Subject: Small six-axis arm for our electronics lines

Hello,

We build assembly lines for electronics makers and want a small six-axis industrial arm of our own to load machines, place parts and dispense. We expect to build 300 a year, for middle-priced lines.

It must carry 6 kg, gripper included, at a reach of 800 mm from shoulder to wrist centre, and repeat a position within ±0.05 mm. Machines stand on both sides, so the waist must turn at least 150° each way. With the full load and the arm stretched out, half a turn should take no more than 1.5 s.

The arm stands on our steel table, on four M10 threads at 200 x 160 mm. At table level it may take up 270 x 225 mm, plugs, cables and hoses aside. It may weigh 55 kg at most, as our line hoists are light. Tools mount to ISO 9409-1-31.5-4-M5. On the forearm our users need an eight-pin M12 socket (24 V, 2 A) and two 4 mm air lines at 6 bar.

Hanging cables catch on our fixtures, so none may show between foot and forearm. The arm works indoors at up to 40 °C, with dust and splashes: IP54. The drives sit in a separate cabinet, fed with single-phase 220 V, 2,250 W.

If power fails, the arm must hold its load. If the control loses an axis at full speed, that axis must come to rest within its travel without lasting damage.

Our works mills, turns, cuts and bends sheet, welds, paints and assembles. Around us are foundries, forges, moulders, extruders, rubber and circuit board shops, and the usual dealers in drives and bearings.

Please send us a design.

Regards,
Head of Equipment

---

**What the load asks of each axis**

1. **Reach.** The upper arm is 420 mm and the forearm 380 mm, 800 mm to the wrist centre. The flange lies 82 mm further out. Stretched level, the payload puts 6 × 9.81 × 0.882 = 52 N m on the shoulder. The arm's own weight adds about 90 N m, an estimate until the links are weighed. So J2 holds about 142 N m, and J3 about 45 N m.

2. **Swing.** I estimate 17.2 kg m² about the waist, rotor included. With 134 N m and a top speed of 225°/s (3.93 rad/s), half a turn takes 180/225 + 3.93 × 17.2/134 = 1.3 s.

**Layout: one-sided arm, cables through the axes**

3. **The upper arm hangs on one side of the shoulder.** A fork would need a second hub like the first, which ends 232 mm from the middle plane, so the shoulder would be 464 mm wide. One side is enough if the reducer's crossed roller bearing carries the link; its tilting load, also in a blow on the stops, is still to be checked against the maker's limit. The forearm returns to the middle plane.

4. **J1 to J3 are hollow and coaxial.** The alternative is a housed 80 mm servo with a belt beside the cable tube. Clear of a 24 mm tube, its far corner lies √(92² + 40²) = 100 mm from the axis, so the column would grow to about 215 mm with 7 mm walls. That just fits the table space, but brings a heavier column and a belt to tension. The coaxial drive has a 121 mm housing in a 190 mm column.

**Reducers and motors**

5. **Strain wave reducers on all axes.** One arcminute of play is 0.26 mm at the flange, five times the allowance. That rules out ordinary planetary gears.

6. **Sizing.** Motor torque × ratio × 0.7 gives the rating of the main axes; the reducer may limit the peak.

| Axis | Motor | Ratio | Rated / peak | Weight to hold |
|---|---|---|---|---|
| J1 | 2.4 N m | 80 | 134 / 395 N m | none |
| J2 | 2.4 N m | 100 | 168 / 433 N m | 142 N m |
| J3 | 1.4 N m | 80 | 78 / 178 N m | 45 N m |
| J4 | 150 W | 80 × 1.25 | 17 / 56 N m | about 5.2 N m |
| J5 | 100 W | 80 | 16 / 37 N m | about 5.2 N m |
| J6 | 100 W | 50 | 5.4 / 18 N m | 5.4 N m at 92 mm off centre |

   J1 and J2 share one cartridge, but for the ratio; J3 is the same one size down. Each holds reducer, frameless motor, brake and encoder, and is built on the bench. The 3.2 N m brake gives 320 N m at J2 and 256 N m at J3.

7. **Wrist.** The J4 servo stands 42 mm beside its axis on a short belt, which leaves the middle free for cables. The J5 servo lies 132 mm behind its axis in the forearm, on a 1:1 belt. J6 has its servo inside the wrist body. Keeping that servo in the forearm would lighten the wrist, but would need bevel gears, with their play, to drive J6 through J5.

**Stopping a runaway axis**

8. **Steel slides between polyurethane buffers at J1 and J2.** Both are sized for a gripper that holds the load 150 mm ahead of the flange. About the waist that makes 17.2 + 6 × (1.032² − 0.882²) = 18.9 kg m², so an overrun brings ½ × 18.9 × 3.93² = 146 J. A buffer of 13 x 19 mm section and 92 mm length has a stiffness of about 267 N/mm, so the force ends at √(2 × 146 × 267,000) = 8.8 kN. At the shoulder, weight raises it to 9.8 kN, which squeezes the buffer by 37 mm. It then fills 87% of its room in a pocket 32 mm deep; one of 28 mm would be full before the arm stood still. The slide's horn has less room: its window in the steel cover ends at 27°, or 38 mm. Heat softens the buffer, so that window must be lengthened to suit the stiffness measured on a warm one. The cast lug at J1 is 13° wide and reaches an estimated 73 MPa against a yield of 165 MPa. One of 9° would reach 152 MPa, too close to the yield. J3 has a steel dog and J5 a hardened pin, each running between buffers.

9. **J4 and J6 have limits in the controller only.** J4 turns ±180° and J6 ±360°, so a simple fixed stop would cut their travel. That leaves part of the brief unmet. Before release, each needs a buffered stop with a loose dog that is pushed along for part of the turn. J6 then loses a little travel, and room for both stops has to be worked out.

**Links and table**

10. **Hollow links in A356, sand cast and heat treated to T6.** At 300 a year, die-casting tools for large cored bodies would not pay, and milling from solid would turn most of the metal into chips. Sand casting asks for 1.2° draft, 2 mm of stock on machined faces and openings for the core. Those openings also give access for assembly. Main walls are 5.5 to 7 mm. At the slim end the upper arm is 124 x 82 mm with 6 mm walls; even J2's peak of 433 N m would stress it below 10 MPa, so stiffness and casting set the wall.

11. **Foot.** The hardest blow on the J2 stop, 9.8 kN at a radius of 81.5 mm, is 799 N m. Over the 160 mm bolt spacing, shared by two bolts, it pulls each with 2.5 kN. An M10 of class 8.8 yields only at 58 mm² × 640 MPa = 37 kN, which leaves room for the side force at shoulder height.

**Cables and sealing**

12. **Fifteen lines pack to 18.2 mm** and pass a tube of 22.4 mm bore, which keeps them off the spinning shaft. The electric lines are loose, fine-stranded bunches. All but the upper arm's earth lead, which ends on a lug just past J2, are clamped or tied on both sides of each joint that they pass. J1 twists 168° over 275 mm and J4 180° over 250 mm. At J5 the two J6 lines make a loop in a flat acetal case.

13. **The outer covers seal on 1 mm NBR gaskets or O-rings.** All links share one air space, so a relief valve in the base opens at 0.1 bar if an air line bursts.

**How the pieces are made**

- Six links and two forearm covers: sand cast, milled, painted.
- Flat covers: milled 6061. Round covers, motor housings, encoder covers, wrist adapter, driven pulleys, roll and tube flanges: turned 6061, most of them then drilled.
- Rotor shafts, support sleeve, tool flange, and the spacer and cap on the J6 servo's shaft: turned C45.
- Cable tubes: sawn from stainless tube, with turned acetal rings at their free ends.
- Loop case at J5: acetal, its floor cut from sheet and its cover milled.
- Gaskets: die-cut NBR. Battery board: etched FR4.
- Stop slides and dog: milled 42CrMo4, hardened to 36 HRC.
- Buffers: milled from polyurethane plate.
- Connector plate, bottom plate, motor plate, bracket and stop covers: laser-cut steel, the bracket also bent.
- Bought: reducers, motors, brakes, encoders, bearings, belts, sockets, clamps and fasteners.

**Assembly and service**

1. Build the three cartridges on the bench. Press the locating dowels into the links, so that no press force passes a reducer bearing.
2. Fit the J1 stop and cartridge to the base. Set the turret on it and drive its twelve screws from above: five through plugged roof holes, two through the rim, five through the opening.
3. Fit the J2 stop and cartridge, then the upper arm.
4. Build the elbow with the J4 drive and J3 cartridge, and screw it to the upper arm.
5. Pull the forearm harness through J4 with bare contacts and tie it to the post on the roll flange. Build forearm, wrist body and J5 drive together, and screw them to the roll flange.
6. Pull in the main harness the same way, then latch all contacts into their plugs. Fit the J6 drive and tool flange.
7. Clamp the lines, connect the earth leads, close the covers and set the zero marks.

The encoder battery comes out with the base's side panel. The forearm harness unplugs in the elbow, so the J4 belt comes off over its end. An M10 thread on the elbow takes a lifting eye.

**Check against the brief**

- **6 kg at 800 mm:** met by calculation, on estimated link weights; J2 uses 85% of its rating. The motor ratings need a heat run at 40 °C.
- **±0.05 mm:** to be tested.
- **Half turn in 1.5 s:** 1.3 s calculated on an estimated inertia; to be tested.
- **Waist ±150°:** met, ±168°.
- **55 kg:** met on estimate. The budget is 43 kg; a piece-by-piece sum comes nearer 48 kg.
- **270 x 225 mm at the table:** met, 241 x 201 mm over column and relief valve.
- **Table threads, tool flange, M12 socket, air lines:** met, with four M10 bolts at 200 x 160 mm, four M5 on a 31.5 mm circle, eight pins for 30 V and 2 A, and two 4 mm lines for 7 bar.
- **No cable showing from foot to forearm:** met, all lines run inside the links.
- **IP54:** to be tested.
- **220 V, 2,250 W:** the motors suit 220 V. Lifting at full speed takes 142 × 3.14 / 0.7 = 640 W at J2; the draw over a whole cycle is to be tested.
- **Holding without power:** met at J1 to J3; the brakes in the wrist servos are to be tested.
- **Runaway axis:** missed at J4 and J6. The other four stops need a drop test, J1 and J2 with the longer cover window.
- **Middle price:** not costed; castings and bought units need quotes before release.

Weak spots in the stops: the sums for J3 and J5 take the load at the flange face, so a long gripper uses up margin there; they must be redone for a load 150 mm ahead. One that holds the load more than 150 mm ahead of the flange does so at J1 and J2 too, so please tell us your longest. A stop that breaks lets the arm swing on at whoever stands there; guards must allow for that, and we need your line's layout to place them. The model has no stops at J4 and J6 yet.

design.py (build123d, millimetres) builds the pieces and their assembly, and ends with product, the parts list, where each made piece names the folder of its shop programs. Its other words: bodies: what moves as one, the first standing still; joins: how the copies of a body hold; joints: a tree, each at 0 in the pose drawn; couples: gears, screws, belts and cables; cables: drawn only; order: each copy with the way it comes from, and how far; show: about six seconds of the product at work; stands: false if it is held, hung or bolted down; mounted: what a wall, door or bench holds; yearly: how many are made in a year; spec: the ratings, loads, sizes and flows of such a product; drives: what moves each axis; tools: tool points with their payload. Part 1 of 5:

FILE: design.py
"""Six-axis industrial arm, 6 kg at 800 mm, with hollow joints and an inside harness."""
import math
from bisect import bisect
from collections import defaultdict
from functools import cache
from itertools import accumulate, combinations
from typing import NamedTuple

from build123d import *


# Each link has its own frame: X forward, Y toward the upper arm's side, Z up.

# ---- axes
SHOULDER_HEIGHT = 390
UPPER_ARM = 420
ROLL_OFFSET = 12  # J4 above J3
FOREARM = 380  # J3 to the wrist centre
FLANGE_FACE = 82  # from the wrist centre
POSE = {"J1": 38, "J2": -25, "J3": 5, "J4": 0, "J5": 2, "J6": -15}  # from upright and square; J2, J3 and J5 count forward and down
RANGE = {"J1": (-168, 168), "J2": (-95, 130), "J3": (-170, 65), "J4": (-180, 180), "J5": (-120, 120), "J6": (-360, 360)}
SPEED = {"J1": 225, "J2": 180, "J3": 225, "J4": 330, "J5": 330, "J6": 540}
PAYLOAD = 6

# ---- sizes that all pieces share
DRAFT = 1.2
SLOPE = math.tan(math.radians(DRAFT))
STOCK = 2  # machining allowance on castings
PRINT = 25  # length of a core print
GAP = 0.6  # between two links at a joint
LEAD = 0.5  # lead-in chamfer
EDGE_BREAK = 0.3  # on the links' cut edges that a hand meets; small pieces are tumbled. Neither is drawn
PLAY, MILLED_PLAY = 0.02, 0.16  # off the diameter of a spigot: in a bored seat, and in one over 100 across
SHEET = 3.04
GASKET, GASKET_SET = 1, 0.8  # soft NBR as cut, and as squeezed
CORD, CORD_SET, CORD_ROOM = 2, 1.55, 2.5  # O-rings: cord, depth and width of the groove
NOTCH_W, NOTCH_L = 2, 5  # zero marks
PITCH = {3: 0.5, 4: 0.7, 5: 0.8, 6: 1, 8: 1.25, 10: 1.5}
CLEAR = {3: 3.4, 4: 4.5, 5: 5.5, 6: 6.6, 10: 11}  # ISO 273 medium
HEAD = {3: 5.5, 4: 7, 5: 8.5, 6: 10, 10: 16}  # ISO 4762
SINK = {3: 6.2, 4: 8, 5: 10}  # counterbores
SUNK_HEAD, SUNK_UNDER = 2.24, 0.2  # ISO 10642: the head in thread diameters, and how far it lies under the face
SEALING_RING = {3: (6, 1), 4: (8, 1), 10: (13.5, 1), 16: (20, 1.5)}  # DIN 7603: outside and thickness
LUG_T, LUG_L, LUG_BARREL = 0.8, 12, 3.6  # earth lugs; the length counts from the screw
WASHER_D, WASHER_T = 9, 0.8  # ISO 7089 M4
CONTACT_D, CONTACT_T, CONTACT_H = 8.2, 0.8, 1.15  # toothed conical spring washer M4, NF E 25-511: outside, thickness and free height
SET_L = 5  # ISO 4026 M3
KEY = {3: 2.5, 4: 3, 5: 4, 6: 5, 10: 8}


# ---- planes, outlines and plain bodies
def facing(way, x=0, y=0, z=0):
    """The plane through (x, y, z) that looks along way; its own x is X, or Y if it looks along X."""
    normal = [0, 0, 0]
    normal["XYZ".index(way[1])] = 1 if way[0] == "+" else -1
    return Plane((x, y, z), x_dir=(0, 1, 0) if way[1] == "X" else (1, 0, 0), z_dir=normal)


ABOUT_X, ABOUT_Y = facing("+X"), facing("+Y")


def polar(r, degrees):
    return r * math.cos(math.radians(degrees)), r * math.sin(math.radians(degrees))


def ring_of(pcd, count, start=0):
    return [polar(pcd / 2, start + 360 * k / count) for k in range(count)]


def four(x, y):
    return [(x, y), (-x, y), (-x, -y), (x, -y)]


def outline(corners):
    """A face in XY through corners (x, y) or (x, y, radius)."""
    points, ends, edges = [Vector(c[0], c[1]) for c in corners], [], []
    for k, corner in enumerate(corners):
        p, r = points[k], corner[2] if len(corner) > 2 else 0
        a, b = (points[k - 1] - p).normalized(), (points[(k + 1) % len(points)] - p).normalized()
        half = math.radians(a.get_angle(b)) / 2
        ends.append((p + a * (r / math.tan(half)), p + (a + b).normalized() * (r / math.sin(half) - r), p + b * (r / math.tan(half))) if r else (p, None, p))
    for k, (first, middle, last) in enumerate(ends):
        if (first - ends[k - 1][2]).length > 1e-6:
            edges.append(Edge.make_line(ends[k - 1][2], first))
        if middle is not None:
            edges.append(Edge.make_three_point_arc(first, middle, last))
    face = Face(Wire(edges))
    return face if face.normal_at().Z > 0 else -face


def oblong(w, h, r=0, x=0, y=0):
    return outline([(x + u, y + v, r) for u, v in four(w / 2, h / 2)])


def stadium(front, rear, r, y=0):
    """Two half circles about x = front and x = rear, and the straights between them."""
    return oblong(front - rear + 2 * r, 2 * r, r, (front + rear) / 2, y)


def circle(d, x=0, y=0):
    return Face(Wire.make_circle(d / 2, Plane((x, y, 0))))


def oval(w, h):
    return Face(Wire([Edge.make_ellipse(w / 2, h / 2)]))


def sector(inner, outer, start, end, r=0, rounded=(0, 1)):
    """A part of a ring between two angles; rounded: the ends whose corners have the radius r."""
    rims = [Edge.make_three_point_arc(*(polar(v, a) for a in (start, (start + end) / 2, end))) for v in (inner, outer)]
    face = Face(Wire([*rims, *(Edge.make_line(polar(inner, a), polar(outer, a)) for a in (start, end))]))
    corners = [face.vertices().sort_by_distance(polar(v, (start, end)[k]))[0] for k in rounded for v in (inner, outer)]
    face = face.fillet_2d(r, corners) if r else face
    return face if face.normal_at().Z > 0 else -face


def mirrored(half):
    """Corners of an outline that is symmetric about its x axis, from those at y >= 0."""
    return [*half, *((c[0], -c[1], *c[2:]) for c in half[::-1] if c[1])]


def prism(face, low, high, plane=Plane.XY):
    return Solid.extrude(plane.offset(low) * face, plane.z_dir * (high - low))


def rod(d, low, high, plane=Plane.XY, at=(0, 0)):
    return prism(circle(d, *at), low, high, plane)


def spun(profile, plane=Plane.XY, seam=0):
    """The body that the corners (radius, height) sweep about the plane's normal."""
    side = Plane(plane.origin, x_dir=plane.x_dir, z_dir=-plane.y_dir)
    axis = Axis(plane.origin, plane.z_dir)
    return Solid.revolve((side * outline(profile)).rotate(axis, seam), 360, axis)


def inset(corners, by):
    """The corners of a polygon whose sides all lie further in; radii stay."""
    points = [Vector(c[0], c[1]) for c in corners]
    turn = math.copysign(1, sum(a.cross(b).Z for a, b in zip(points, points[1:] + points[:1])))
    normals = [Vector(0, 0, turn).cross((b - a).normalized()) for a, b in zip(points, points[1:] + points[:1])]
    moved = [p + (normals[k - 1] + normals[k]) * (by / (1 + normals[k - 1].dot(normals[k]))) for k, p in enumerate(points)]
    return [(p.X, p.Y, *c[2:]) for p, c in zip(moved, corners)]


def drafted(corners, plane, up, down=None, slope=SLOPE):
    """A prism that is widest at the parting plane, and narrows to both sides of it."""
    wires = [plane.offset(h) * outline(inset(corners, abs(h) * slope)).outer_wire() for h in sorted({-(up if down is None else down), 0, up})]
    return Solid.make_loft(wires, ruled=True)


def section(x, y0, y1, z0, z1, n):
    """The outline across X at x. n: 2 is an ellipse, 3 full, 6 nearly square. Full sections lean in from their widest line, for draft."""
    y, half, edges = (y0 + y1) / 2, (y1 - y0) / 2, []
    for high in (z1, z0):
        lean = 1.3 * SLOPE * abs(high) * min(4 * (n - 2), 1)
        turns = [k * math.pi / 400 for k in range(401)]
        rise = [abs(math.sin(t)) ** (2 / n) if 0 < k < 400 else 0 for k, t in enumerate(turns)]
        fine = [Vector(x, y + (half - lean * r) * math.copysign(abs(math.cos(t)) ** (2 / n), math.cos(t)), high * r) for t, r in zip(turns, rise)]
        run = [0, *accumulate((b - a).length for a, b in zip(fine, fine[1:]))]
        spots = [(bisect(run, s := run[-1] * k / 12) - 1, s) for k in range(1, 12)]
        points = [fine[0], *(fine[i] + (fine[i + 1] - fine[i]) * ((s - run[i]) / (run[i + 1] - run[i])) for i, s in spots), fine[-1]]
        ways = [Vector(0, -lean, way * high).normalized() * (run[-1] / 12) for way in (1, -1)]
        edges.append(Edge.make_spline(points, ways, parameters=list(range(13)), scale=False))
    return Wire(edges)


def flowing(rows, wall=0, at=Plane.XY, count=16):
    """A smooth body along X through rows (x, y0, y1, z0, z1, n), widest at z = 0; with wall, the room inside it."""
    steps = [b[0] - a[0] for a, b in zip(rows, rows[1:])]
    rates = [[(v - u) / h for u, v in zip(a, b)] for a, b, h in zip(rows, rows[1:], steps)]
    slopes = [rates[0], *([2 * p * q / (p + q) if p * q > 0 else 0 for p, q in zip(a, b)] for a, b in zip(rates, rates[1:])), rates[-1]]
    wires = []
    for i in range(count):
        s, k = i * sum(steps) / (count - 1), 0
        while k < len(steps) - 1 and s > steps[k]:
            s, k = s - steps[k], k + 1
        t, h = s / steps[k], steps[k]
        x, y0, y1, z0, z1, n = [(1 + 2 * t) * (1 - t) ** 2 * a + t * (1 - t) ** 2 * h * p + t * t * (3 - 2 * t) * b + t * t * (t - 1) * h * q for a, b, p, q in zip(rows[k], rows[k + 1], slopes[k], slopes[k + 1])]
        wires.append(at * section(x, y0 + wall, y1 - wall, z0 + wall, z1 - wall, n))
    return Solid.make_loft(wires)


# ---- machined features. Each lies on a plane that looks at the tool, and reaches "above" it to take the stock away.
class Flat(NamedTuple):
    """A faced surface, or the floor of a pocket with that outline."""
    plane: Plane
    shape: Face
    above: float = 8

    def solids(self):
        return [prism(self.shape, 0, self.above, self.plane)]


class Seat(NamedTuple):
    """A round seat or bore, with its lead-in."""
    plane: Plane
    d: float
    depth: float
    lead: float = LEAD
    above: float = 0

    def solids(self):
        r = self.d / 2
        mouth = [(r, -self.lead), (r + self.lead, 0)] if self.lead else [(r, self.above)]
        return [spun([(0, -self.depth), (r, -self.depth), *mouth, (0, mouth[-1][1])], self.plane)]


class Holes(NamedTuple):
    """Drilled, "tapped" or "reamed" holes; sink is the diameter and depth of a counterbore, cone the diameter of a countersink. Blind ones end in the drill's point."""
    plane: Plane
    spots: list
    d: float
    depth: float
    kind: str = "drilled"
    through: bool = False
    sink: tuple = ()
    above: float = 0
    pitch: float = 0
    cone: float = 0

    @property
    def lead(self):
        return self.pitch or PITCH[self.d]

    @property
    def drill(self):
        return {"drilled": self.d, "reamed": round(self.d - 0.2, 1)}.get(self.kind) or round(self.d - self.lead, 1)

    @property
    def drilled(self):
        """How deep the drill's full diameter goes."""
        return self.depth + (0 if self.through or self.kind == "drilled" else 1 if self.kind == "reamed" else 2.5 * self.lead)

    def solids(self):
        r, core = self.d / 2, self.drill / 2
        top = [(r, -self.sink[1]), (self.sink[0] / 2, -self.sink[1]), (self.sink[0] / 2, self.above)] if self.sink else [(r, r - self.cone / 2), (self.cone / 2, 0)] if self.cone else [(r, self.above)]
        end = [(0, -self.depth)] if self.through else [(0, -self.drilled - core * math.tan(math.radians(20))), *([(core, -self.drilled), (core, -self.depth)] if core < r else [])]
        hole = spun([*end, (r, -self.depth), *top, (0, self.above)])
        return [hole.moved(place) for place in self.places()]

    def places(self, lift=0):
        return [Location(self.plane) * Pos(x, y, lift) for x, y in self.spots]

    def heads(self, lift=0):
        """Where the heads of screws in these holes bear; countersunk heads end there."""
        return self.places(lift - (self.sink[1] if self.sink else SUNK_UNDER if self.cone else 0))

    def threads(self):
        return [{"male": False, "d": self.d, "pitch": self.lead, "from": tuple(a.position), "to": tuple(b.position)} for a, b in zip(self.heads(), self.places(-self.depth))]


def tapped(plane, spots, m, depth, **more):
    return Holes(plane, spots, m, depth, "tapped", **more)


def clearance(plane, spots, m, depth, sunk=0, **more):
    return Holes(plane, spots, CLEAR[m], depth, through=True, sink=(SINK[m], sunk) if sunk else (), **more)


def countersunk(plane, spots, m, depth):
    return clearance(plane, spots, m, depth, cone=SUNK_HEAD * m + 2 * SUNK_UNDER)


def cut(*features):
    """Takes machined features off the part that is being built."""
    for feature in features:
        add(feature.solids(), mode=Mode.SUBTRACT)


def blend(body, r, mode=Mode.ADD):
    """Adds a body to the part that is being built, or takes it out of a core, with a fillet where they meet."""
    add(body, mode=mode)
    fillet(edges(Select.NEW), r)


# ---- strain wave reducers. z = 0 is the flange's lower face
class Gear(NamedTuple):
    od: float  # flange
    flange: float
    pcd: float
    screws: int
    m: int
    body: float
    depth: float  # of the body below the flange
    top: float  # output face
    output: float
    out_pcd: float
    out_screws: int
    out_m: int
    shaft: float
    bore: float
    low: float  # input face
    input: float
    in_pcd: float
    in_m: int
    pin_r: float  # the dowel that clocks the link
    pin: int
    start: float = 15  # angle of the first screw
    angles: tuple = ()  # of the flange's screws, if they stand in groups

    @property
    def flange_spots(self):
        return [polar(self.pcd / 2, angle) for angle in self.angles] or ring_of(self.pcd, self.screws, self.start)

    @property
    def output_spots(self):
        return ring_of(self.out_pcd, self.out_screws, self.start)

    @property
    def input_spots(self):
        return ring_of(self.in_pcd, 6)

    def pin_hole(self, plane, through=0):
        """The dowel's seat in the link; through: the thickness of a web that it passes."""
        return Holes(plane, [(self.pin_r, 0)], self.pin - PLAY, through or PIN_L - PIN_OUT + 0.5, "reamed", bool(through))


GEAR32 = Gear(147, 11, 132, 12, 5, 115, 32.5, 25, 97, 72, 12, 5, 44, 36, -39.5, 54, 45, 4, 36, 5)
GEAR25 = Gear(115, 9, 102, 12, 4, 90, 27.5, 21, 76, 57, 12, 4, 35, 29, -33.5, 46, 39.5, 3, 28.5, 4)
GEAR17 = Gear(84, 7, 74, 12, 3, 64, 28.5, 20, 54, 42, 12, 3, 24, 19, -35.5, 32, 25.5, 3, 22, 3)
FLAT17 = Gear(68, 4, 61, 8, 3, 54, 0, 22, 46, 27, 8, 4, 18, 0, 0.5, 32, 25.5, 3, 19.5, 3, 22.5)
CUP14 = Gear(73, 8, 65, 8, 3, 54, 22, 10, 54, 48, 12, 3, 15, 8, -21, 34, 0, 0, 23.5, 3, angles=(30, 60, 90, 120, 210, 240, 270, 300))
CUP_HUB, CUP_HOLES, CUP_CLOCK = 14, (0, 150, 180, 330), 90  # length of its wave generator; small holes between the two groups of screws; where its dowel lies in the tool flange
PIN_L, PIN_OUT, PIN_PLAY = 8, 2, 0.1  # the pilot centres a link; the dowel stands so far out of the link, slides into the output and only clocks it
PILOT = 3  # an output stands so far into the link that it carries


# ---- drive cartridges of J1, J2 and J3, in the reducer's coordinates.
class Drive(NamedTuple):
    gear: Gear
    sleeve: float  # outside of the motor housing
    stator: float
    stack: float
    winding: float  # height of an end winding
    air: float  # stator's bore
    rotor: float  # rotor's bore
    slots: int
    poles: int
    hub: float  # length of the rotor shaft's hub
    tube_flange: float
    lead_r: float  # where the motor's leads and the earth screw lie in the housing's back

    @property
    def stack_top(self):
        return -self.gear.depth - 2.5 - self.winding

    @property
    def hub_end(self):
        return self.gear.low - self.hub

    @property
    def relief(self):
        """The groove that lightens the hub between the rotor's two lands: its diameter, lower and upper flank."""
        return self.gear.in_pcd + CLEAR[self.gear.in_m] + 2 * RELIEF_WALL, self.hub_end + ROTOR_LAND, self.gear.low - ROTOR_LAND

    @property
    def winding_end(self):
        return self.stack_top - self.stack - self.winding

    @property
    def bearing(self):
        """Lower face of the rotor bearing."""
        return self.winding_end - WINDING_ROOM - BEARING_B

    @property
    def back(self):
        return self.bearing - SPRING_ROOM

    @property
    def brake_end(self):
        return self.back - BRAKE_L

    @property
    def encoder_end(self):
        return self.brake_end - ENCODER_L

    @property
    def rear(self):
        """Outer face of the encoder's cover."""
        return self.encoder_end - REAR_FLOOR


DRIVE32 = Drive(GEAR32, 121, 110, 26, 6, 85, 72, 24, 28, 24.5, 58, 48)
DRIVE25 = Drive(GEAR25, 94, 85, 30, 5.5, 63, 51, 18, 20, 25.5, 46, 41.5)
HOUSING_FLANGE = 6
WINDING_ROOM = 2  # between the potted end winding and the housing's back wall
ROTOR_LAND, RELIEF_WALL = 6, 1.5  # the rotor is bonded to two lands of the hub; between them, so much is left over the screw holes
BEARING_D, BEARING_OD, BEARING_B = 30, 42, 7  # 6806
BEARING_INNER, BEARING_OUTER = 33, 38.5  # shoulders that touch one ring only
JOURNAL_GRIP, SEAT_GRIP = 0.01, 0.02  # interference of an inner ring on k5, and of an outer ring in N7
SPRING_ROOM = 1  # the rotor's bearing floats on a wave spring, which seats on the brake's face; the reducer locates the shaft
KEEPER_ANGLES = 90, 270  # two sunk screws hold reducer and motor housing together until the cartridge is bolted in
SHAFT_BORE, SHAFT_FLATS = 25.5, 28.5
BRAKE_D, BRAKE_L, BRAKE_PCD, BRAKE_PILOT = 70, 20, 61, 5
ENCODER_D, ENCODER_L, ENCODER_HUB = 62, 14, 9  # the hub ends so far behind the brake
ENCODER_SPOTS, ENCODER_SOCKET = ring_of(56, 3, 90), polar(23.5, 150)
REAR_D, REAR_FLOOR, REAR_SKIRT = 75, 6, 3  # the encoder's cover is centred on the brake, and the brake in the motor housing
REAR_BEVEL = 6  # of that cover's edge; in the elbow, the J4 belt passes it on its way off the pulley
MOTOR_PLUG, MOTOR_PLUG_Y, MOTOR_PLUG_SPOTS = (26, 16, 11), -32, [(8, -20.5), (-8, -20.5)]  # it lies on that cover
LEAD_ANGLE, LEAD_HOLE, EARTH_ANGLE = 315, 6.5, 5  # in the housing's back: the way out for the motor's leads, and the earth screw
TUBE_D, ROLL_TUBE_D, TUBE_WALL = 24, 17, 0.8  # drawn stainless tube
TUBE_FLANGE_T, ROLL_TUBE_FLANGE, TUBE_HUB, TUBE_GRIP = 3.5, 33, 13, 0.09  # its flange, the hub's height above the output, and the press
TUBE_FLANGE_PLAY = 0.2  # in its recess, so that the link seats on the output alone
MOUTH_L, MOUTH_R = 3, 2.5  # a rounded mouth lies before each end of a tube
GUIDE_D, GUIDE_PLAY = 29, 0.2

# ---- hard stops, which lie so many degrees past each range, where the drives are cut off.
STOP_SPARE = 1.5
ROOT_R = 1.5  # at the root of a horn or post; slide and dog are hardened and tempered to 36 HRC, and yield at 950 MPa
# The buffers of J1 to J3 are polyurethane of 55 Shore D, which pushes back with about 1 MPa for each percent of squeeze. They lie against the outer wall of their pockets.
# J1 and J2: a cast lug meets the horn of a steel slide, which lies between two buffers under a steel cover. A buffer takes an overrun at full speed with the payload 150 mm ahead of the flange, and has room to bulge.
POCKET_R, POCKET_DEPTH, POCKET_CORNER, POCKET_FLOOR = (71, 88), 32, 6, 7
SLIDE_ANGLE, SLIDE_PLAY, BUFFER_ANGLE, BUFFER_W, BUFFER_T = 50, 0.3, 65, 13, 19
POCKET_ANGLE = SLIDE_ANGLE + 2 * BUFFER_ANGLE
STOP_COVER_R, STOP_COVER_ANGLE, STOP_COVER_DEPTH = (70.3, 90.3), POCKET_ANGLE + 20, 3.3
STOP_COVER_SPOTS = [polar(80, way * (POCKET_ANGLE + STOP_COVER_ANGLE) / 4) for way in (1, -1)]
HORN_R, HORN_ANGLE, HORN_H, HORN_TRAVEL = (74.2, 85.5), 8, 14, 27  # the cover's window lets it go so many degrees each way
WAIST_LUG, SHOULDER_LUG, SHOULDER_STOP = 13, 16, 270  # width of the lugs, and where the slide of J2 lies
STOP_LUG_EDGE, STOP_LUG_ROOT, STOP_LUG_FLARE, STOP_LUG_FOOT = 1.5, 3, 14, 45  # radii at a lug's inner edges, round its root and of its flanks
# J3: the post of a steel dog runs in a groove with a buffer at each end, and the dog's foot shuts the groove over the buffer that it meets.
# Two dowels take the dog's thrust, and the screw at its heel the tipping.
ELBOW_GROOVE, ELBOW_GROOVE_DEPTH, ELBOW_BUFFER, ELBOW_BUFFER_W, ELBOW_BUFFER_T = (43, 58.5), 17, 50, 12, 13  # radii; the buffer's length in degrees
DOG_MIDDLE, DOG_ANGLE, DOG_POST, DOG_R, DOG_SEAT, DOG_FOOT, DOG_H = 345, 76, 14, (45.5, 58), 4, 8.4, 25  # under three screws of the J3 reducer's flange
DOG_PIN_D, DOG_PIN_L, DOG_PIN_ANGLES = 4, 12, (15, -15)
# J5: a hardened pin runs in such a groove, between buffers of the same polyurethane, which have room to bulge.
WRIST_GROOVE, WRIST_GROOVE_DEPTH, WRIST_BUFFER, WRIST_BUFFER_W, WRIST_BUFFER_T = (23, 32), 8, 48, 8, 6
STOP_PIN_D, STOP_PIN_L, STOP_PIN_R = 6, 18, 26.5

# ---- servo, belts and pulleys of the wrist axes.
SERVO, SERVO_PILOT, SERVO_PCD, SERVO_FLANGE = 40, 30, 46, 5
SERVO_L, ROLL_SERVO_L = 92, 104  # 100 W at J5 and J6, 150 W at J4
SERVO_SHAFT, SERVO_SHAFT_L, SERVO_KEY = 8, 25, 3
SERVO_COLLAR, SERVO_SHOULDER = 10, 3  # the shaft is so thick in its seal, and up to this height above the face
SERVO_SPOTS = ring_of(SERVO_PCD, 2, 45)
PLUG_AT, PLUG_APART, PLUG_H = 22, 8, 6  # from the servo's rear end
PLATE_T, PLATE_SPAN = 3.04, 31  # motor plate; its slots lie so far to each side
BELT_PITCH, BELT_W, TEETH, ROLL_TEETH = 3, 6, 40, 32  # HTD 3M; 1 : 1 at J5, 1.25 : 1 at J4
PULLEY_PD = TEETH * BELT_PITCH / math.pi
PULLEY_OD, PULLEY_GROOVE, PULLEY_DEPTH, PULLEY_FACE = PULLEY_PD - 0.76, 1.9, 1.28, 7.5
BELT_LINE = 1 + PULLEY_FACE / 2  # from a reducer's input face
MOTOR_LINE = 20  # from a servo's face
ROLL_BELT, PITCH_BELT = 64, 128  # teeth


def belt_centres(belt, motor_teeth):
    straight, step = (belt - (TEETH + motor_teeth) / 2) * BELT_PITCH, (TEETH - motor_teeth) * BELT_PITCH / math.pi
    return (straight + math.sqrt(straight ** 2 - 2 * step ** 2)) / 4


ROLL_CENTRES, PITCH_CENTRES = belt_centres(ROLL_BELT, ROLL_TEETH), belt_centres(PITCH_BELT, TEETH)
ROLL_MOTOR_ANGLE = 225  # round J4, from +Y toward +Z

# ---- base
COLUMN_R, WALL = 95, 7
SEAM = 215
DECK = 13
FOOT_FRONT, FOOT_REAR, FOOT_HALF, FOOT_H, FOOT_CORNER, FOOT_EDGE = 92, -146, 100, 28, 20, 2.5
PAD_H, PAD_L = 2, 38
BOLTS = [(x, y) for x in (73, -127) for y in (80, -80)]
HEEL = mirrored([(-30, FOOT_HALF - 9), (FOOT_REAR + PAD_L + 2, FOOT_HALF - 9, 6), (FOOT_REAR + PAD_L + 2, FOOT_HALF - PAD_L - 2, 6), (FOOT_REAR + 10, FOOT_HALF - PAD_L - 2, 6)])  # pocket under the foot
BOLT_SEAT, ANCHOR_L = FOOT_H - 3, 35
LABEL_X, LABEL_TOP = 84, 139  # the flat on the front
BOX_X, BOX_HALF, BOX_EAVES, BOX_PITCH = -109, 57, 150, 26  # connector box
WELL, WELL_WALL = 32, 9  # the connector plate lies so deep in the box, which shields the socket and its lever
PORT_X, PORT_Z, PORT_W, PORT_H = BOX_X + WELL, 92, 104, 104  # connector plate
PORT_SPOTS = [*four(45, 45), (0, 47), (0, -47), (45, -18), (-45, -18)]
PORT_WINDOW = (76, 84, 8)
MAIN_AT, MAIN_CUTOUT, MAIN_FLANGE, MAIN_FLANGE_T = (0, 8.5), (60, 35, 3), (93, 43, 4), 4  # motors and brakes: heavy-duty bulkhead housing, size 10 B
MAIN_SPOTS = [(MAIN_AT[0] + x, MAIN_AT[1] + y) for x, y in four(41.5, 16)]
SIGNAL_AT, SIGNAL_CUTOUT, SIGNAL_FLANGE = (0, -29.5), (59, 13, 3), (78, 22, 4)  # encoders and user line: D-sub of shell size 4, IEC 60807-3, in a sealed frame
SIGNAL_SPOTS = [(SIGNAL_AT[0] + x, SIGNAL_AT[1] + y) for x, y in four(35, 7)]
EARTH_AT = 29, -15.8
AIR_Z, AIR_SEAT, AIR_WALL, AIR_SPOTS = 56, 89, 9, [(-4, 0), (-22, 0)]  # air unions and relief valve, on a flat of the far side
VALVE_AT = 19, 0
BASE_CLIP_X, BASE_CLIP_T = 32, 6.5  # the harness is clamped at the unions' height, under an ear of the front wall
BASE_EARTH = -58, 0, 18  # seat of the base's earth screw, on an ear over the bottom plate
PANEL_Z, PANEL_W, PANEL_H, PANEL_FLOOR = 77, 42, 57, 89
PANEL_SPOTS, PANEL_POSTS, PANEL_WINDOW = four(16, 24), [(0, 13.5), (0, -13.5)], (30, 42, 7)
VENT_Z, VENT_SEAT = 166, 91  # plugged port for the leak test
CELL_D, CELL_L, SPACER_L, STUD_L = 18.5, 50.5, 55, 10  # the cell stands between the spacers of the side panel's board
FLOOR_D, FLOOR_Z, FLOOR_OPENING, FLOOR_SPOTS = 170, 8, 140, ring_of(156, 8, 22.5)  # bottom plate

# ---- turret, from the shoulder axis
DRUM_R, DRUM_END_R, DRUM_END = 98, 95.5, 131
SKIRT = SEAM + GAP - SHOULDER_HEIGHT
TURRET_FLOOR = SEAM + HOUSING_FLANGE + GEAR32.top - SHOULDER_HEIGHT
WEB = 11  # of a link, where it is screwed to an output
FLOOR_TOP = TURRET_FLOOR + 10  # round the output's screws
SLANT, SLANT_Y = 32, -48  # the drum's far end
SLANT_FACE = Plane((0, SLANT_Y, 0), x_dir=(1, 0, 0), z_dir=(0, *polar(1, 180 - SLANT)))
SLANT_W, SLANT_H = 2 * DRUM_R - 4, 2 * DRUM_R / math.cos(math.radians(SLANT)) - 4
SLANT_RIM, SLANT_T = 20, 6.35
SLANT_SPOTS = [((SLANT_W / 2 - 11) * c, (SLANT_H / 2 - 11) * s) for c, s in ring_of(2, 8)]
SLANT_NOTCH = oblong(10, 6, 2.5, 92, -45)  # for lifting the cover off
TURRET_CLIP, TURRET_CLIP_ANGLE, TURRET_PILLAR = 47, 225, 25  # under the opening
WAIST_CLOCK = 15  # the output of J1 is turned so, that five of its screws lie under the drum's roof, and two under the opening's rim
WAIST_SPOTS = ring_of(GEAR32.out_pcd, GEAR32.out_screws, GEAR32.start + WAIST_CLOCK)
ROOF_SPOTS, RIM_SPOTS = [(x, y) for x, y in WAIST_SPOTS if y > 1], [(x, y) for x, y in WAIST_SPOTS if abs(y) < 1]
DRIVER_D, ROOF_M, ROOF_SEAT, ROOF_PLUG_L = 7, 8, 9, 8  # holes for a straight driver
RIM_SEAT = 9  # spot faces, on which the drill starts in the slanted rim
LUG_Y, LUG_INNER, LUG_OUTER, LUG_ANGLE, LUG_HOLES = 120, 110, 133, 20, [polar(123, 90 + a) for a in (10, -10)]

# ---- upper arm, from the shoulder axis
ARM_IN, ARM_OUT, ARM_PARTING, COVER_T = DRUM_END + GAP, 226, 178, 6
SHOULDER_R, ELBOW_R = 95, 65
BEAM_IN, BEAM_OUT, BEAM_HALF, BEAM_CHAMFER, BEAM_WALL = 138, 220, (92, 62), 17, 6
SHOULDER_SPOTS, ELBOW_SPOTS = ring_of(178, 6, 30), ring_of(118, 4)
SHOULDER_MOUTH, ELBOW_MOUTH = 166, 106
SHOULDER_WEB, ELBOW_WEB = [DRUM_END + HOUSING_FLANGE + gear.top for gear in (GEAR32, GEAR25)]
ELBOW_WEB_T = 23  # thicker than WEB, for the groove of the stop
# Harness clips, by their bores when tight: each is about 1 mm smaller than its lines pack, and squeezes them.
CLIP_D, ARM_CLIP_D, FORE_CLIP_D, CHEEK_CLIP_D = 17, 15, 12, 7  # for 15, 12, 8 and 2 lines
CLIP_ARM, CLIP_LEGS, ARM_PILLARS = 17, 2, (15, 10)
ARM_CLIPS, CLIP_SCREWS = (62, UPPER_ARM - 30), (CLIP_ARM, -CLIP_ARM)
ARM_EARTH = 48, -28
PRY_ANGLES, PRY_W, PRY_L, PRY_DEPTH = (135, 225), 10, 4, 1.5  # notches for a screwdriver under the round covers, at the rear

# ---- elbow housing, from the elbow axis; rows: x, lowest and highest z, half width, fullness
ELBOW_ROWS = [(-178, -40, 64, 52, 2.5), (-130, -53, 69, 59, 2.7), (-80, -64, 73, 63, 2.7), (-35, -70, 75, 64, 2.6), (5, -71, 75, 63, 2.3), (45, -59, 71, 59, 2.05), (92, -40, 64, 52, 2), (106, -40, 64, 52, 2)]
ELBOW_WALL, ELBOW_REAR, ELBOW_NOSE, ELBOW_BLEND = 5.5, -170, 100 - GAP, 18
ELBOW_FAR, FAR_Z, FAR_ENDS, FAR_R, FAR_RIM, FAR_T = -80, 8, (38, -90), 56, 12, 6.35  # the hatch on the far side
FAR_SPOTS = [(end + way * u, v) for end, way in zip(FAR_ENDS, (1, -1)) for u, v in (polar(FAR_R - 6.5, a) for a in (-90, -30, 30, 90))] + [(-38, way * (FAR_R - 6.5)) for way in (1, -1)]
FAR_NOTCH = oblong(18, 14, 3, -18, -FAR_R - 2)
LOOP_D, LOOP_EAR = 12.8, (-88, -48, 40)  # the forearm's part of the harness, and the ear that carries its plug and its clip
BREAK_PLUG, BREAK_DROP, BREAK_SPOTS = (46, 32, 22), 20, [(12, 0), (-12, 0)]  # that plug's middle lies so far below its screws
FORE_CLIP_SPOT = 36, CLIP_ARM - BREAK_DROP
ELBOW_CLIP_AT, ELBOW_CLIP_GAP = (-124, -10, ROLL_OFFSET), 22  # the main harness is clamped across two ears behind the rear cap, which leave the way along J4 open
EYE_X, EYE_Z, EYE_M, EYE_DEPTH = -30, 74, 10, 20  # thread for a DIN 580 eye bolt, by which the folded arm is lifted
ROLL_R, ROLL_SEAT = 52, 82
ROLL_MOTOR = polar(ROLL_CENTRES, ROLL_MOTOR_ANGLE)
ROLL_MOTOR_FACE = ROLL_SEAT + GEAR17.low - BELT_LINE - MOTOR_LINE
BRACKET_OUT, BRACKET_UP, BRACKET_SLOTS, BRACKET_BEND = 27, 40, (2, 22), 3.04  # foot of the J4 motor's bracket, from the motor's face and axis
CAP_W, CAP_R, CAP_T, CAP_SPOTS, CAP_MOUTH = 104, 42, 12.7, four(33, 33), 80  # rear cap

# ---- roll flange and forearm, along J4; rows: x, half width, half height, fullness
ROLL_FLANGE, NECK_START, NECK_PILOT = 100, 112, 68
NECK_ROWS = [(106, 52, 52, 2), (123, 51.5, 51.5, 2), (137, 46, 46, 2.3), (152, 41.5, 41.5, 2.8), (168, 41.5, 41, 3), (188, 46, 41, 3.3), (206, 52, 41.5, 3.6), (216, 52, 41.5, 3.6)]
NECK_SPOTS = [polar(45.5, side + a) for side in (0, 90, 180, 270) for a in (-16, 0, 16)]
POST_R, POST_L, TIE_X = 28.5, 70, 180  # the harness is tied to a post on the roll flange
SCOOP_X, SCOOP_END, SCOOP_W, SCOOP_FLOOR = 126, 156, 42, 39.8
BOX_START, BOX_HIGH, NOSE_R = 204, 47, 42
CHEEK_IN, CHEEK_FLOOR, CHEEK_OUT, THROAT, THROAT_R = 42, 48, 54, 292, 26
BEVEL_Z = 41  # the throat's edges are bevelled from this height on
FORK_WALL = 5.5
CHEEK_PADS = {"+Y": 70, "-Y": 80}  # cast pads under the sleeve and the reducer of J5
CROWN, CROWN_R, LID_WALL = 66.5, 205, 3.3  # side covers
LID_SPOTS = [(FOREARM + 37, 0), (320, 39), (320, -39), (210, 41.5), (210, -41.5)]
SCALLOP_W, SCALLOP_OUT, SCALLOP_WAYS = 10, 1.5, (0, 90, -90, 135, -135)  # their heads lie in scallops, whose middles lie so far toward the rim, and which open these ways
PITCH_MOTOR = FOREARM - PITCH_CENTRES
PITCH_GEAR = CHEEK_FLOOR + FLAT17.flange  # from the middle plane
PITCH_LEDGE = PITCH_GEAR - FLAT17.low + BELT_LINE - MOTOR_LINE
SLEEVE_PILOT, SLEEVE_FLANGE, SLEEVE_T, SLEEVE_BORE, SLEEVE_SPOTS = 44, 63, 4.2, 22, ring_of(54, 4, 45)
SLEEVE_TOP, SLEEVE_COLLAR, SLEEVE_MOUTH = CHEEK_FLOOR + SLEEVE_T, 30, 3  # the collar centres the loop's floor; both mouths are rounded
# The J6 motor's lines loop round J5 in a flat acetal case on the sleeve's flange. Its sizes count from J5.
CASE_FRONT, CASE_REAR, CASE_HALF, CASE_WALL, CASE_BACK = 30, -83, 31.5, 1.5, 10
CASE_FLOOR, CASE_T, CASE_ROOM, CASE_ENTRY = 1, 6.35, 5, 9.5
CASE_SPOTS = [(CASE_REAR + CASE_BACK / 2, v) for v in (12, -25)]
SHELF_X, SHELF_Y, SHELF_T, SHELF_EARTH = 284, 49.5, 8, 26  # behind the case: for the clip of these lines, and for the forearm's earth lug at that height
CHEEK_LINE = CASE_WALL + CASE_ENTRY / 2 - CASE_HALF  # height of the clip and of the case's entry
USER_Z, USER_SOCKET, USER_AIR = BOX_HIGH - 2.5, (226, 28), [(218, -4), (218, -26)]

# ---- wrist, from the wrist centre
BARREL_R, BARREL_HALF = 41, CHEEK_IN - GAP
WRIST_NOSE_R, WRIST_FRONT, WRIST_REAR = 36, 50, -65
WRIST_ROWS = [(-70, 33, 31, 3.6), (-40, 35, 33, 3.2), (-5, 35, 35, 2.6)]
WRIST_BEARING = 29  # its inner face
WRIST_CAP, WRIST_CAP_T, WRIST_CAP_SPOTS = (64, 60, 18), 4.76, four(16, 25.5)
ADAPTER_D, ADAPTER_T, ADAPTER_SLEEVE, ADAPTER_BACK, ADAPTER_FLAT = 78, 10, 58, 30, 36.5
SERVO_TIE_X, TIE_T = -24, 1.2
SERVO_ROOM, TIE_ROOM, PLUG_ROOM = SERVO / 2 + 1.5, SERVO / 2 + TIE_T + 2, SERVO / 2 + PLUG_H + 1.5  # the cored pocket, from J6: beside the servo, its tie and its plugs
SERVO_LINE = SERVO / 2 + 2.3  # the lines lie on the servo's case under that tie
TOOL_D, TOOL_SPIGOT, TOOL_STEP = 57, 40, 4  # ISO 9409-1-31.5-4-M5
TOOL_PCD, TOOL_RECESS, TOOL_PIN = 31.5, 20, 5


# ---- castings: the outside with its stock and draft, the room that the core leaves, and what is then machined
def about(middle, angle):
    return middle - angle / 2, middle + angle / 2


def stop_lug(plane, middle, angle, low, high):
    """A block inside a hub's skirt, in the way of the stop's horn. Past the horn its flanks flare out to a foot, which lies inside the hub's web."""
    with BuildPart() as lug:
        add([prism(sector(HORN_R[0] + 1.3, COLUMN_R - 2, *about(0, width)), start, high + 4) for width, start in ((angle, low), (STOP_LUG_FOOT, high))])
        under_foot = lug.edges().filter_by(GeomType.LINE).filter_by_position(Axis.Z, high, high)
        fillet(under_foot.sort_by(Axis.X)[-2:], STOP_LUG_FLARE)
        fillet(lug.faces().filter_by(GeomType.CYLINDER).sort_by(Axis.X)[0].edges(), STOP_LUG_EDGE)
    return spun_by(plane, middle) * lug.solid()


def stop_pocket(plane, middle):
    """For the slide and its two buffers, and for their cover, whose inner edge lies under the motor housing's flange."""
    face = spun_by(plane, middle)
    ledge = face.offset(-STOP_COVER_DEPTH)
    return dict(
        stop_ledge=Flat(ledge, sector(STOP_COVER_R[0] - SLIDE_PLAY, STOP_COVER_R[1] + SLIDE_PLAY, *about(0, STOP_COVER_ANGLE + 1), POCKET_CORNER), STOP_COVER_DEPTH + 1),
        stop=Flat(face.offset(-POCKET_DEPTH), sector(*POCKET_R, *about(0, POCKET_ANGLE), POCKET_CORNER), POCKET_DEPTH - STOP_COVER_DEPTH + 1),
        stop_screws=tapped(ledge, STOP_COVER_SPOTS, 3, 8))


def stop_rib(plane, middle):
    """The metal round that pocket, and round the reducer's threads beside it."""
    return prism(sector((GEAR32.pcd - GEAR32.m) / 2 - 1.5, COLUMN_R - 2, *about(middle, STOP_COVER_ANGLE), 4), -POCKET_DEPTH - POCKET_FLOOR, 0, plane)


def clip_rise(d):
    return d / 2 + CLIP_LEGS


def clip_seat(plane):
    return Flat(plane, oblong(2 * CLIP_ARM + 18, 24, 6), STOCK + 1)


def clip_threads(plane, depth):
    return tapped(plane, [(x, 0) for x in CLIP_SCREWS], 4, depth, through=True)


def groove_ends(low, high, runner, buffer):
    """The angles at which a stop's groove ends, if the middle of what runs in it goes from low to high."""
    reach = STOP_SPARE + runner / 2 + buffer
    return low - reach, high + reach


ELBOW_ENDS = groove_ends(*(DOG_MIDDLE + limit for limit in RANGE["J3"]), DOG_POST, ELBOW_BUFFER)
WRIST_ENDS = groove_ends(*(180 - limit for limit in RANGE["J5"][::-1]), math.degrees(STOP_PIN_D / STOP_PIN_R), WRIST_BUFFER)


def zero_mark(plane, length):
    """A low rib along the plane's x, by which an axis is set to zero."""
    return drafted([(u, v, 0.9) for u, v in four(length / 2, 1.6)], plane, 1.4, 1.4, 0.4)


def zero_notch(plane, r):
    """The same mark, milled into the edge of a hub's face."""
    return Flat(plane.offset(-NOTCH_L), oblong(6, NOTCH_W, NOTCH_W / 2, r + 2), NOTCH_L + 1)


def spun_by(plane, degrees):
    """The plane, turned about its normal."""
    return Plane(plane.location * Rot(0, 0, degrees))


@cache
def base_outside():
    lean = FOOT_HALF * SLOPE
    roof = lambda x: BOX_EAVES + (x - BOX_X) * math.tan(math.radians(BOX_PITCH))
    with BuildPart() as base:
        add(rod(2 * COLUMN_R, 10, SEAM + 9))
        add(drafted([(-120, 0), (LABEL_X + 0.5, 0), (LABEL_X + 0.5, LABEL_TOP), (120, LABEL_TOP + 24), (120, SEAM + STOCK + lean), (-120, SEAM + STOCK + lean)], Plane.XZ, 101), mode=Mode.INTERSECT)
        with BuildPart() as box:  # for the connectors, with a sloping roof
            add(prism(outline(mirrored([(-40, 84), (BOX_X + 1, BOX_HALF + 6, 8), (BOX_X, 0)])), 10, 200))
            add(drafted([(-130, 0), (-30, 0), (-30, roof(-30) + 1), (-130, roof(-130) + 1)], Plane.XZ, 101), mode=Mode.INTERSECT)
            fillet([e for e in box.edges() if e.center().Z > BOX_EAVES - 5 and abs(e.center().Y) > 5 and e.center().X < -50 and e.bounding_box().size.Z < 40], 4)
        with BuildPart(mode=Mode.PRIVATE) as foot:
            add(prism(outline([(FOOT_FRONT + lean, 0), (FOOT_FRONT, FOOT_HALF, FOOT_CORNER), (FOOT_REAR + lean, FOOT_HALF, FOOT_CORNER), (FOOT_REAR, 0)]), -9, 40))
            add(drafted([(-160, -STOCK - lean), (110, -STOCK - lean), (110, FOOT_H + 1.5), (-160, FOOT_H + 1.5)], Plane.XZ, 101), mode=Mode.INTERSECT)
            fillet([e for e in foot.faces().sort_by(Axis.Z)[-1].edges() if e.center().Y > 1], FOOT_EDGE)
            mirror(about=Plane.XZ)
        blend(foot.part, 2)
        add(zero_mark(Plane((COLUMN_R + 0.3, 0, SEAM - 6), (0, 0, 1), (1, 0, 0)), 12), mode=Mode.SUBTRACT)
    return base.part


@cache
def base_room():
    r, bore = COLUMN_R - WALL, DRIVE32.sleeve / 2 - STOCK
    with BuildPart() as room:
        add(spun([(0, -PRINT), (FLOOR_D / 2 - STOCK, -PRINT), (FLOOR_D / 2 - STOCK, FLOOR_Z - STOCK, 2), (FLOOR_OPENING / 2, FLOOR_Z - STOCK), (FLOOR_OPENING / 2, FLOOR_Z + 12, 2), (r, FLOOR_Z + 14, 6), (r, SEAM - DECK - 4, 8), (bore, SEAM - DECK, 2), (bore, SEAM + PRINT), (0, SEAM + PRINT)]))
        add(prism(outline([(LABEL_X - WALL, FLOOR_Z + 11), (120, FLOOR_Z + 11), (120, LABEL_TOP + 32), (LABEL_X - WALL, LABEL_TOP + 4)]), -90, 90, Plane.XZ), mode=Mode.SUBTRACT)
        add(prism(oblong(PANEL_W + 8, PANEL_H + 8, 8), 78, 99, facing("+Y", z=PANEL_Z)), mode=Mode.SUBTRACT)  # pad behind the side panel
        add(rod(22, 83, 99, facing("+Y", z=VENT_Z)), mode=Mode.SUBTRACT)
        add(stop_rib(BASE_TOP, 0), mode=Mode.SUBTRACT)
        add(prism(oblong(2 * COLUMN_R, PORT_H + 2 * WALL + 2), -WELL_WALL, WELL, BASE_REAR), mode=Mode.SUBTRACT)  # walls of the well
        add([prism(oblong(*PORT_WINDOW), -20, WELL, BASE_REAR), prism(oblong(PORT_W - 4, PORT_H - 4, 6), STOCK, WELL + PRINT, BASE_REAR)])
        add(prism(oblong(34, 18, 6, -8), -WALL, STOCK, BASE_EAR), mode=Mode.SUBTRACT)  # ear for the earth screw
        crank = [(0, STOCK), (8, STOCK), (16, -1), (60, -1)]  # the ear for the harness clip is equally thick all along, and steps back from the harness
        add([prism(oblong(2 * CLIP_ARM + 14, 16, 7), -BASE_CLIP_T, STOCK, BASE_CLIP),
             prism(outline([*crank, *((u, v - STOCK - BASE_CLIP_T) for u, v in crank[::-1])]), -CLIP_ARM, CLIP_ARM, Plane(BASE_CLIP.origin, BASE_CLIP.y_dir, BASE_CLIP.x_dir))], mode=Mode.SUBTRACT)
        add(prism(outline([(42, 20, 8), (-42, 20, 8), (-42, FLOOR_Z + 11 - AIR_Z), (42, FLOOR_Z + 11 - AIR_Z)]), -AIR_WALL, 10, BASE_AIR), mode=Mode.SUBTRACT)  # pad behind the unions; it runs down into the foot, which feeds it
        add(prism((outline(HEEL) - circle(FLOOR_D + 14)).face(), -PRINT, FOOT_H - 8))
        add(prism(oblong(60, 60, 0, -90), -PRINT, -8))
    return room.part


BASE_TOP, BASE_UNDER, BASE_REAR, BASE_EAR = facing("+Z", z=SEAM), facing("-Z"), facing("-X", PORT_X, 0, PORT_Z), facing("-Z", *BASE_EARTH)
BASE_PANEL = facing("+Y", 0, PANEL_FLOOR - GASKET_SET, PANEL_Z)
BASE_AIR, BASE_CLIP = facing("-Y", 0, -AIR_SEAT, AIR_Z), spun_by(facing("-Z", BASE_CLIP_X, 0, AIR_Z + clip_rise(CLIP_D)), -90)

BASE = dict(
    sole=Flat(BASE_UNDER, oblong(320, 220)),
    relief=Flat(BASE_UNDER.offset(-PAD_H), oblong(FOOT_FRONT - FOOT_REAR - 2 * PAD_L, 230, 0, (FOOT_FRONT + FOOT_REAR) / 2)),
    cross_relief=Flat(BASE_UNDER.offset(-PAD_H), oblong(320, 2 * (FOOT_HALF - PAD_L))),
    plate_seat=Seat(BASE_UNDER.offset(-PAD_H), FLOOR_D + 1, FLOOR_Z - PAD_H, 0, PAD_H),
    plate_screws=tapped(BASE_UNDER.offset(-FLOOR_Z), FLOOR_SPOTS, 4, 9),
    dowels=Holes(BASE_UNDER, [(x, y - math.copysign(12, y)) for x, y in [(BOLTS[2][0] - 8, 80), (BOLTS[3][0] - 8, -80)]], 6, 10, "reamed"),
    bolts=Holes(facing("+Z", z=BOLT_SEAT), BOLTS, CLEAR[10], BOLT_SEAT, through=True, sink=(20, 0), above=5),
    top=Flat(BASE_TOP, circle(210)),
    bore=Seat(BASE_TOP, DRIVE32.sleeve, DECK + 2),
    gear_screws=tapped(BASE_TOP, GEAR32.flange_spots, GEAR32.m, DECK + 4),
    **stop_pocket(BASE_TOP, 0),
    rear=Flat(BASE_REAR, oblong(PORT_W + 2, PORT_H + 2, 7.5), WELL + 1),
    rear_screws=tapped(BASE_REAR, PORT_SPOTS, 4, WELL_WALL, through=True),
    earth_seat=Flat(BASE_EAR, oblong(14, 24, 6, 2), STOCK + 1),
    earth=tapped(BASE_EAR, [(0, 0)], 4, WALL + 0.5, through=True),
    clip_seat=clip_seat(BASE_CLIP),
    clip=clip_threads(BASE_CLIP, BASE_CLIP_T + 0.5),
    air_seat=Flat(BASE_AIR, oblong(80, 28, 6), COLUMN_R - AIR_SEAT + 1),
    air=tapped(BASE_AIR, AIR_SPOTS, 10, AIR_WALL + 0.5, pitch=1, through=True),
    valve=tapped(BASE_AIR, [VALVE_AT], 16, AIR_WALL + 0.5, pitch=1.5, through=True),
    panel=Flat(BASE_PANEL, oblong(PANEL_W + 0.8, PANEL_H + 0.8, 4.4)),
    window=Flat(BASE_PANEL.offset(-12), oblong(*PANEL_WINDOW), 13),
    panel_screws=tapped(BASE_PANEL, PANEL_SPOTS, 3, 6),
    plug=tapped(facing("+Y", 0, VENT_SEAT, VENT_Z), [(0, 0)], 10, 10, pitch=1, through=True, sink=(16, 0), above=5))


def make_base():
    with BuildPart() as base:
        add(base_outside())
        add(base_room(), mode=Mode.SUBTRACT)
        cut(*BASE.values())
    return base.part


def turret_side(slant, bottom, end):
    """The turret's limits as seen from the front: y and z."""
    y = lambda z: SLANT_Y + z * math.tan(math.radians(SLANT)) - slant / math.cos(math.radians(SLANT))
    return [(y(bottom), bottom), (end, bottom), (end, 110), (y(110), 110)]


@cache
def turret_outside():
    lean = STOCK + DRUM_R * SLOPE
    lug = [polar(LUG_OUTER / math.cos(math.radians(LUG_ANGLE / 2)), 90 + LUG_ANGLE / 2), polar(LUG_OUTER, 90 + LUG_ANGLE)]
    with BuildPart() as turret:
        add(spun([(0, -140), (DRUM_R, -140), (DRUM_R, 40, 900), (DRUM_END_R - 0.3, DRUM_END + 10), (0, DRUM_END + 10)], ABOUT_Y, -90))
        blend(rod(2 * COLUMN_R, SKIRT - 9, 0).rotate(Axis.Z, -90), 6)
        add(drafted(turret_side(lean, SKIRT - lean, DRUM_END + lean), Plane.YZ, 101), mode=Mode.INTERSECT)
        with BuildPart(mode=Mode.PRIVATE) as ledge:  # lug under the shoulder
            corners = [(*lug[0], 100), (*lug[1], 3), (*polar(LUG_INNER, 90 + LUG_ANGLE), 2), (0, LUG_INNER - 9)]
            add(prism(outline([*corners, *((-x, *rest) for x, *rest in corners[2::-1])]), 70, LUG_Y + 9, ABOUT_Y))
            add(drafted([(60, -150), (LUG_Y + STOCK + 1, -150), (LUG_Y + STOCK + 1, -80), (60, -80)], Plane.YZ, 60), mode=Mode.INTERSECT)
        with BuildPart():  # it blends into the column
            add(rod(2 * COLUMN_R - 1, SKIRT + 10, 0).rotate(Axis.Z, -90))
            blend(ledge.part, 6)
            add(prism(oblong(200, 200, 0, 0, 140), SKIRT, -60), mode=Mode.INTERSECT)
        add(zero_mark(Plane((DRUM_END_R + 0.2, DRUM_END - 6, 0), (0, 1, 0), (1, 0, 0)), 7))
        add(zero_mark(Plane((COLUMN_R + 0.3, 0, SKIRT + 6), (0, 0, 1), (1, 0, 0)), 12), mode=Mode.SUBTRACT)
    return turret.part


@cache
def turret_room():
    r, pad = COLUMN_R - WALL, TURRET_FLOOR - PILOT - STOCK
    with BuildPart() as room:
        add(spun([(0, -130), (DRUM_R - WALL, -130), (DRUM_R - WALL, 40), (DRUM_END_R - WALL, DRUM_END - DECK - 4, 8), (40, DRUM_END - DECK + 1), (0, DRUM_END - DECK + 1)], ABOUT_Y, -90))
        add(spun([(0, TURRET_FLOOR + WEB + STOCK), (42, TURRET_FLOOR + WEB + STOCK, 2), (46, FLOOR_TOP, 3), (59, FLOOR_TOP, 4), (68, TURRET_FLOOR + WALL, 4), (r, TURRET_FLOOR + WALL, 8), (r, 0), (0, 0)], seam=-90))
        add(prism(outline(turret_side(-DECK, SKIRT, DRUM_END)), -100, 100, Plane.YZ), mode=Mode.INTERSECT)
        add(prism(oval(SLANT_W - 2 * SLANT_RIM, SLANT_H - 2 * SLANT_RIM - 10), -DECK - 3, PRINT, SLANT_FACE))
        add(rod(DRIVE32.sleeve - 2 * STOCK, DRUM_END - 20, DRUM_END + PRINT, ABOUT_Y))
        add(spun([(0, SKIRT - PRINT), (r, SKIRT - PRINT), (r, pad + 3, 5), (66, pad + 3, 2), (62, pad, 2), (22, pad), (22, TURRET_FLOOR + 20), (0, TURRET_FLOOR + 20)]))
        add(stop_rib(TURRET_END, SHOULDER_STOP), mode=Mode.SUBTRACT)
        blend(stop_lug(Plane.XY, 180, WAIST_LUG, SKIRT + 2, pad + 4), STOP_LUG_ROOT, Mode.SUBTRACT)
    return room.part


def output_seat(gear, plane, tube_flange, hole, web=WEB):
    """Where a link is screwed to a reducer's output; plane lies on the output's face and looks at the reducer."""
    return dict(
        shoulder=Seat(plane.offset(PILOT), gear.body + 10, 0.001, 0, STOCK + 1),
        pilot=Seat(plane.offset(PILOT), gear.output, PILOT),
        tube=Seat(plane, tube_flange, TUBE_FLANGE_T),
        hole=Seat(plane, hole, web + STOCK + 1, 0),
        screws=clearance(plane, gear.output_spots, gear.out_m, web + STOCK),
        pin=gear.pin_hole(plane))


TURRET_END, TURRET_UNDER, TURRET_LUG = facing("+Y", y=DRUM_END), facing("-Z", z=SKIRT), facing("+Y", y=LUG_Y)
TURRET_CLIP_AT = Rot(0, 0, TURRET_CLIP_ANGLE) * Pos(TURRET_CLIP, 0, FLOOR_TOP) * Rot(0, 0, 90)
ROOF_PLUGS = [tapped(facing("+Z", z=round(math.sqrt(DRUM_R ** 2 - (abs(pair[0][0]) + ROOF_SEAT / 2) ** 2) - 0.6, 1)), pair, ROOF_M, 14, pitch=1, sink=(ROOF_SEAT, 0), above=5)
              for pair in (ROOF_SPOTS[::4], ROOF_SPOTS[1::2], ROOF_SPOTS[2:3])]  # those that lie equally high
RIM_FLOOR = facing("+Z", z=math.floor((-SLANT_Y - RIM_SEAT / 2) / math.tan(math.radians(SLANT))))
RIM_SEATS = [Flat(RIM_FLOOR, circle(RIM_SEAT, *spot), 22) for spot in RIM_SPOTS]
TURRET = dict(
    skirt=Flat(TURRET_UNDER, circle(210)),
    **output_seat(GEAR32, spun_by(facing("-Z", z=TURRET_FLOOR), -WAIST_CLOCK), DRIVE32.tube_flange, 50),
    heads=Seat(facing("+Z", z=TURRET_FLOOR + WEB), 86, 0.001, 0, 4),
    clip=clip_threads(Plane(TURRET_CLIP_AT), FLOOR_TOP - TURRET_FLOOR + PILOT),
    **{f"plug {k + 1}": holes for k, holes in enumerate(ROOF_PLUGS)},
    roof=Holes(facing("+Z", z=DRUM_R), ROOF_SPOTS, DRIVER_D, 28, through=True),
    **{f"rim seat {k + 1}": seat for k, seat in enumerate(RIM_SEATS)},
    rim=Holes(RIM_FLOOR, RIM_SPOTS, DRIVER_D, 13, through=True),
    end=Flat(TURRET_END, circle(210)),
    bore=Seat(TURRET_END, DRIVE32.sleeve, DECK + 2),
    gear_screws=tapped(TURRET_END, GEAR32.flange_spots, GEAR32.m, DECK + 4),
    **stop_pocket(TURRET_END, SHOULDER_STOP),
    lug=Flat(TURRET_LUG, oblong(110, 44, 0, 0, DRUM_R + 23)),
    lug_arc=Flat(TURRET_LUG.offset(-22), circle(2 * LUG_INNER) - circle(2 * DRUM_R + 1.4) & oblong(90, 60, 0, 0, LUG_INNER), 30),
    lug_holes=tapped(TURRET_LUG, LUG_HOLES, 8, 14),
    lug_mark=Flat(TURRET_LUG.offset(-1), oblong(2, 34, 0, 0, 122)),
    slant=Flat(SLANT_FACE, oval(SLANT_W + 30, SLANT_H + 30)),
    notch=Flat(SLANT_FACE.offset(-3), SLANT_NOTCH, 4),
    cover_screws=tapped(SLANT_FACE, SLANT_SPOTS, 4, 8))


def make_turret():
    with BuildPart() as turret:
        add(turret_outside())
        add(turret_room(), mode=Mode.SUBTRACT)
        cut(*TURRET.values())
    return turret.part


def beam(wall):
    """The upper arm between its hubs: an octagon that narrows toward the elbow."""
    def ring(half, z):
        side = [(half - BEAM_CHAMFER - 1, BEAM_OUT, 6), (half - 30 * SLOPE, BEAM_OUT - BEAM_CHAMFER + 1, 6), (half, ARM_PARTING, 80), (half - 30 * SLOPE, BEAM_IN + BEAM_CHAMFER - 1, 6), (half - BEAM_CHAMFER - 1, BEAM_IN, 6)]
        return outline(inset([*side, *((-x, *rest) for x, *rest in side[::-1])], wall)).outer_wire().moved(Pos(0, 0, z))
    return Solid.make_loft([ring(BEAM_HALF[0], 0), ring(BEAM_HALF[1], UPPER_ARM)], ruled=True)


ARM_SIDE, ARM_DOG, DOG_AT = facing("+Y", y=ARM_OUT), facing("-Z", 0, ARM_PARTING + 12, 2 - SHOULDER_R), (0, -8)
HUBS = [(ABOUT_Y, SHOULDER_R, SHOULDER_WEB, WEB, SHOULDER_MOUTH, GEAR32), (facing("+Y", z=UPPER_ARM), ELBOW_R, ELBOW_WEB, ELBOW_WEB_T, ELBOW_MOUTH, GEAR25)]
SHOULDER_HEADS, ELBOW_HEADS = SHOULDER_WEB + WEB, ELBOW_WEB + ELBOW_WEB_T
SHOULDER_LUGS = [SHOULDER_STOP - limit - way * (STOP_SPARE + (HORN_ANGLE + SHOULDER_LUG) / 2) for limit, way in zip(RANGE["J2"], (-1, 1))]
ELBOW_STOP = facing("-Y", 0, ELBOW_WEB - PILOT + ELBOW_GROOVE_DEPTH, UPPER_ARM)  # floor of the groove; angles on it count the other way round than on the reducer


@cache
def arm_outside():
    with BuildPart() as arm:
        add(beam(0))
        for (plane, r, *_), seam in zip(HUBS, (90, -90)):
            low, high = ARM_IN - STOCK, ARM_OUT + STOCK
            blend(spun([(0, low), (r + 0.2, low), (r + 0.2 + (high - ARM_PARTING) * SLOPE, ARM_PARTING, 40), (r + 0.2, high), (0, high)], plane, seam), 5)
    return arm.part


@cache
def arm_room():
    with BuildPart() as room:
        add(beam(BEAM_WALL))
        for plane, r, web, thick, mouth, gear in HUBS:
            add(rod(2 * r + 1, ARM_IN, web + thick + STOCK, plane), mode=Mode.SUBTRACT)
        for (plane, r, web, thick, mouth, gear), seam in zip(HUBS, (90, -90)):
            inner, skirt, hole, pad = r - BEAM_WALL, min(r - WALL, gear.od / 2 + 15 * (gear is GEAR32) - 1), gear.shaft / 2, web - PILOT - STOCK
            under = [(skirt, pad + 6, 4), (68, pad + 6, 3), (62, pad, 3)] if gear is GEAR32 else [(skirt, pad, 3)]
            add(spun([(0, ARM_IN - PRINT), (skirt, ARM_IN - PRINT), *under, (hole, pad), (hole, web + thick + STOCK), (inner, web + thick + STOCK, 5), (inner, ARM_OUT - 17, 4),
                      (mouth / 2 - STOCK, ARM_OUT - 12, 2), (mouth / 2 - STOCK, ARM_OUT + PRINT), (0, ARM_OUT + PRINT)], plane, seam))
        blend([stop_lug(ABOUT_Y, angle, SHOULDER_LUG, ARM_IN + 2, SHOULDER_WEB + 2) for angle in SHOULDER_LUGS], STOP_LUG_ROOT, Mode.SUBTRACT)
        add(prism(oblong(14, 34, 7, DOG_AT[0], DOG_AT[1] + 10), -12.5, 0, ARM_DOG), mode=Mode.SUBTRACT)  # rib that keeps the hole under the shoulder blind; it runs down into the web, which feeds it
    return room.part
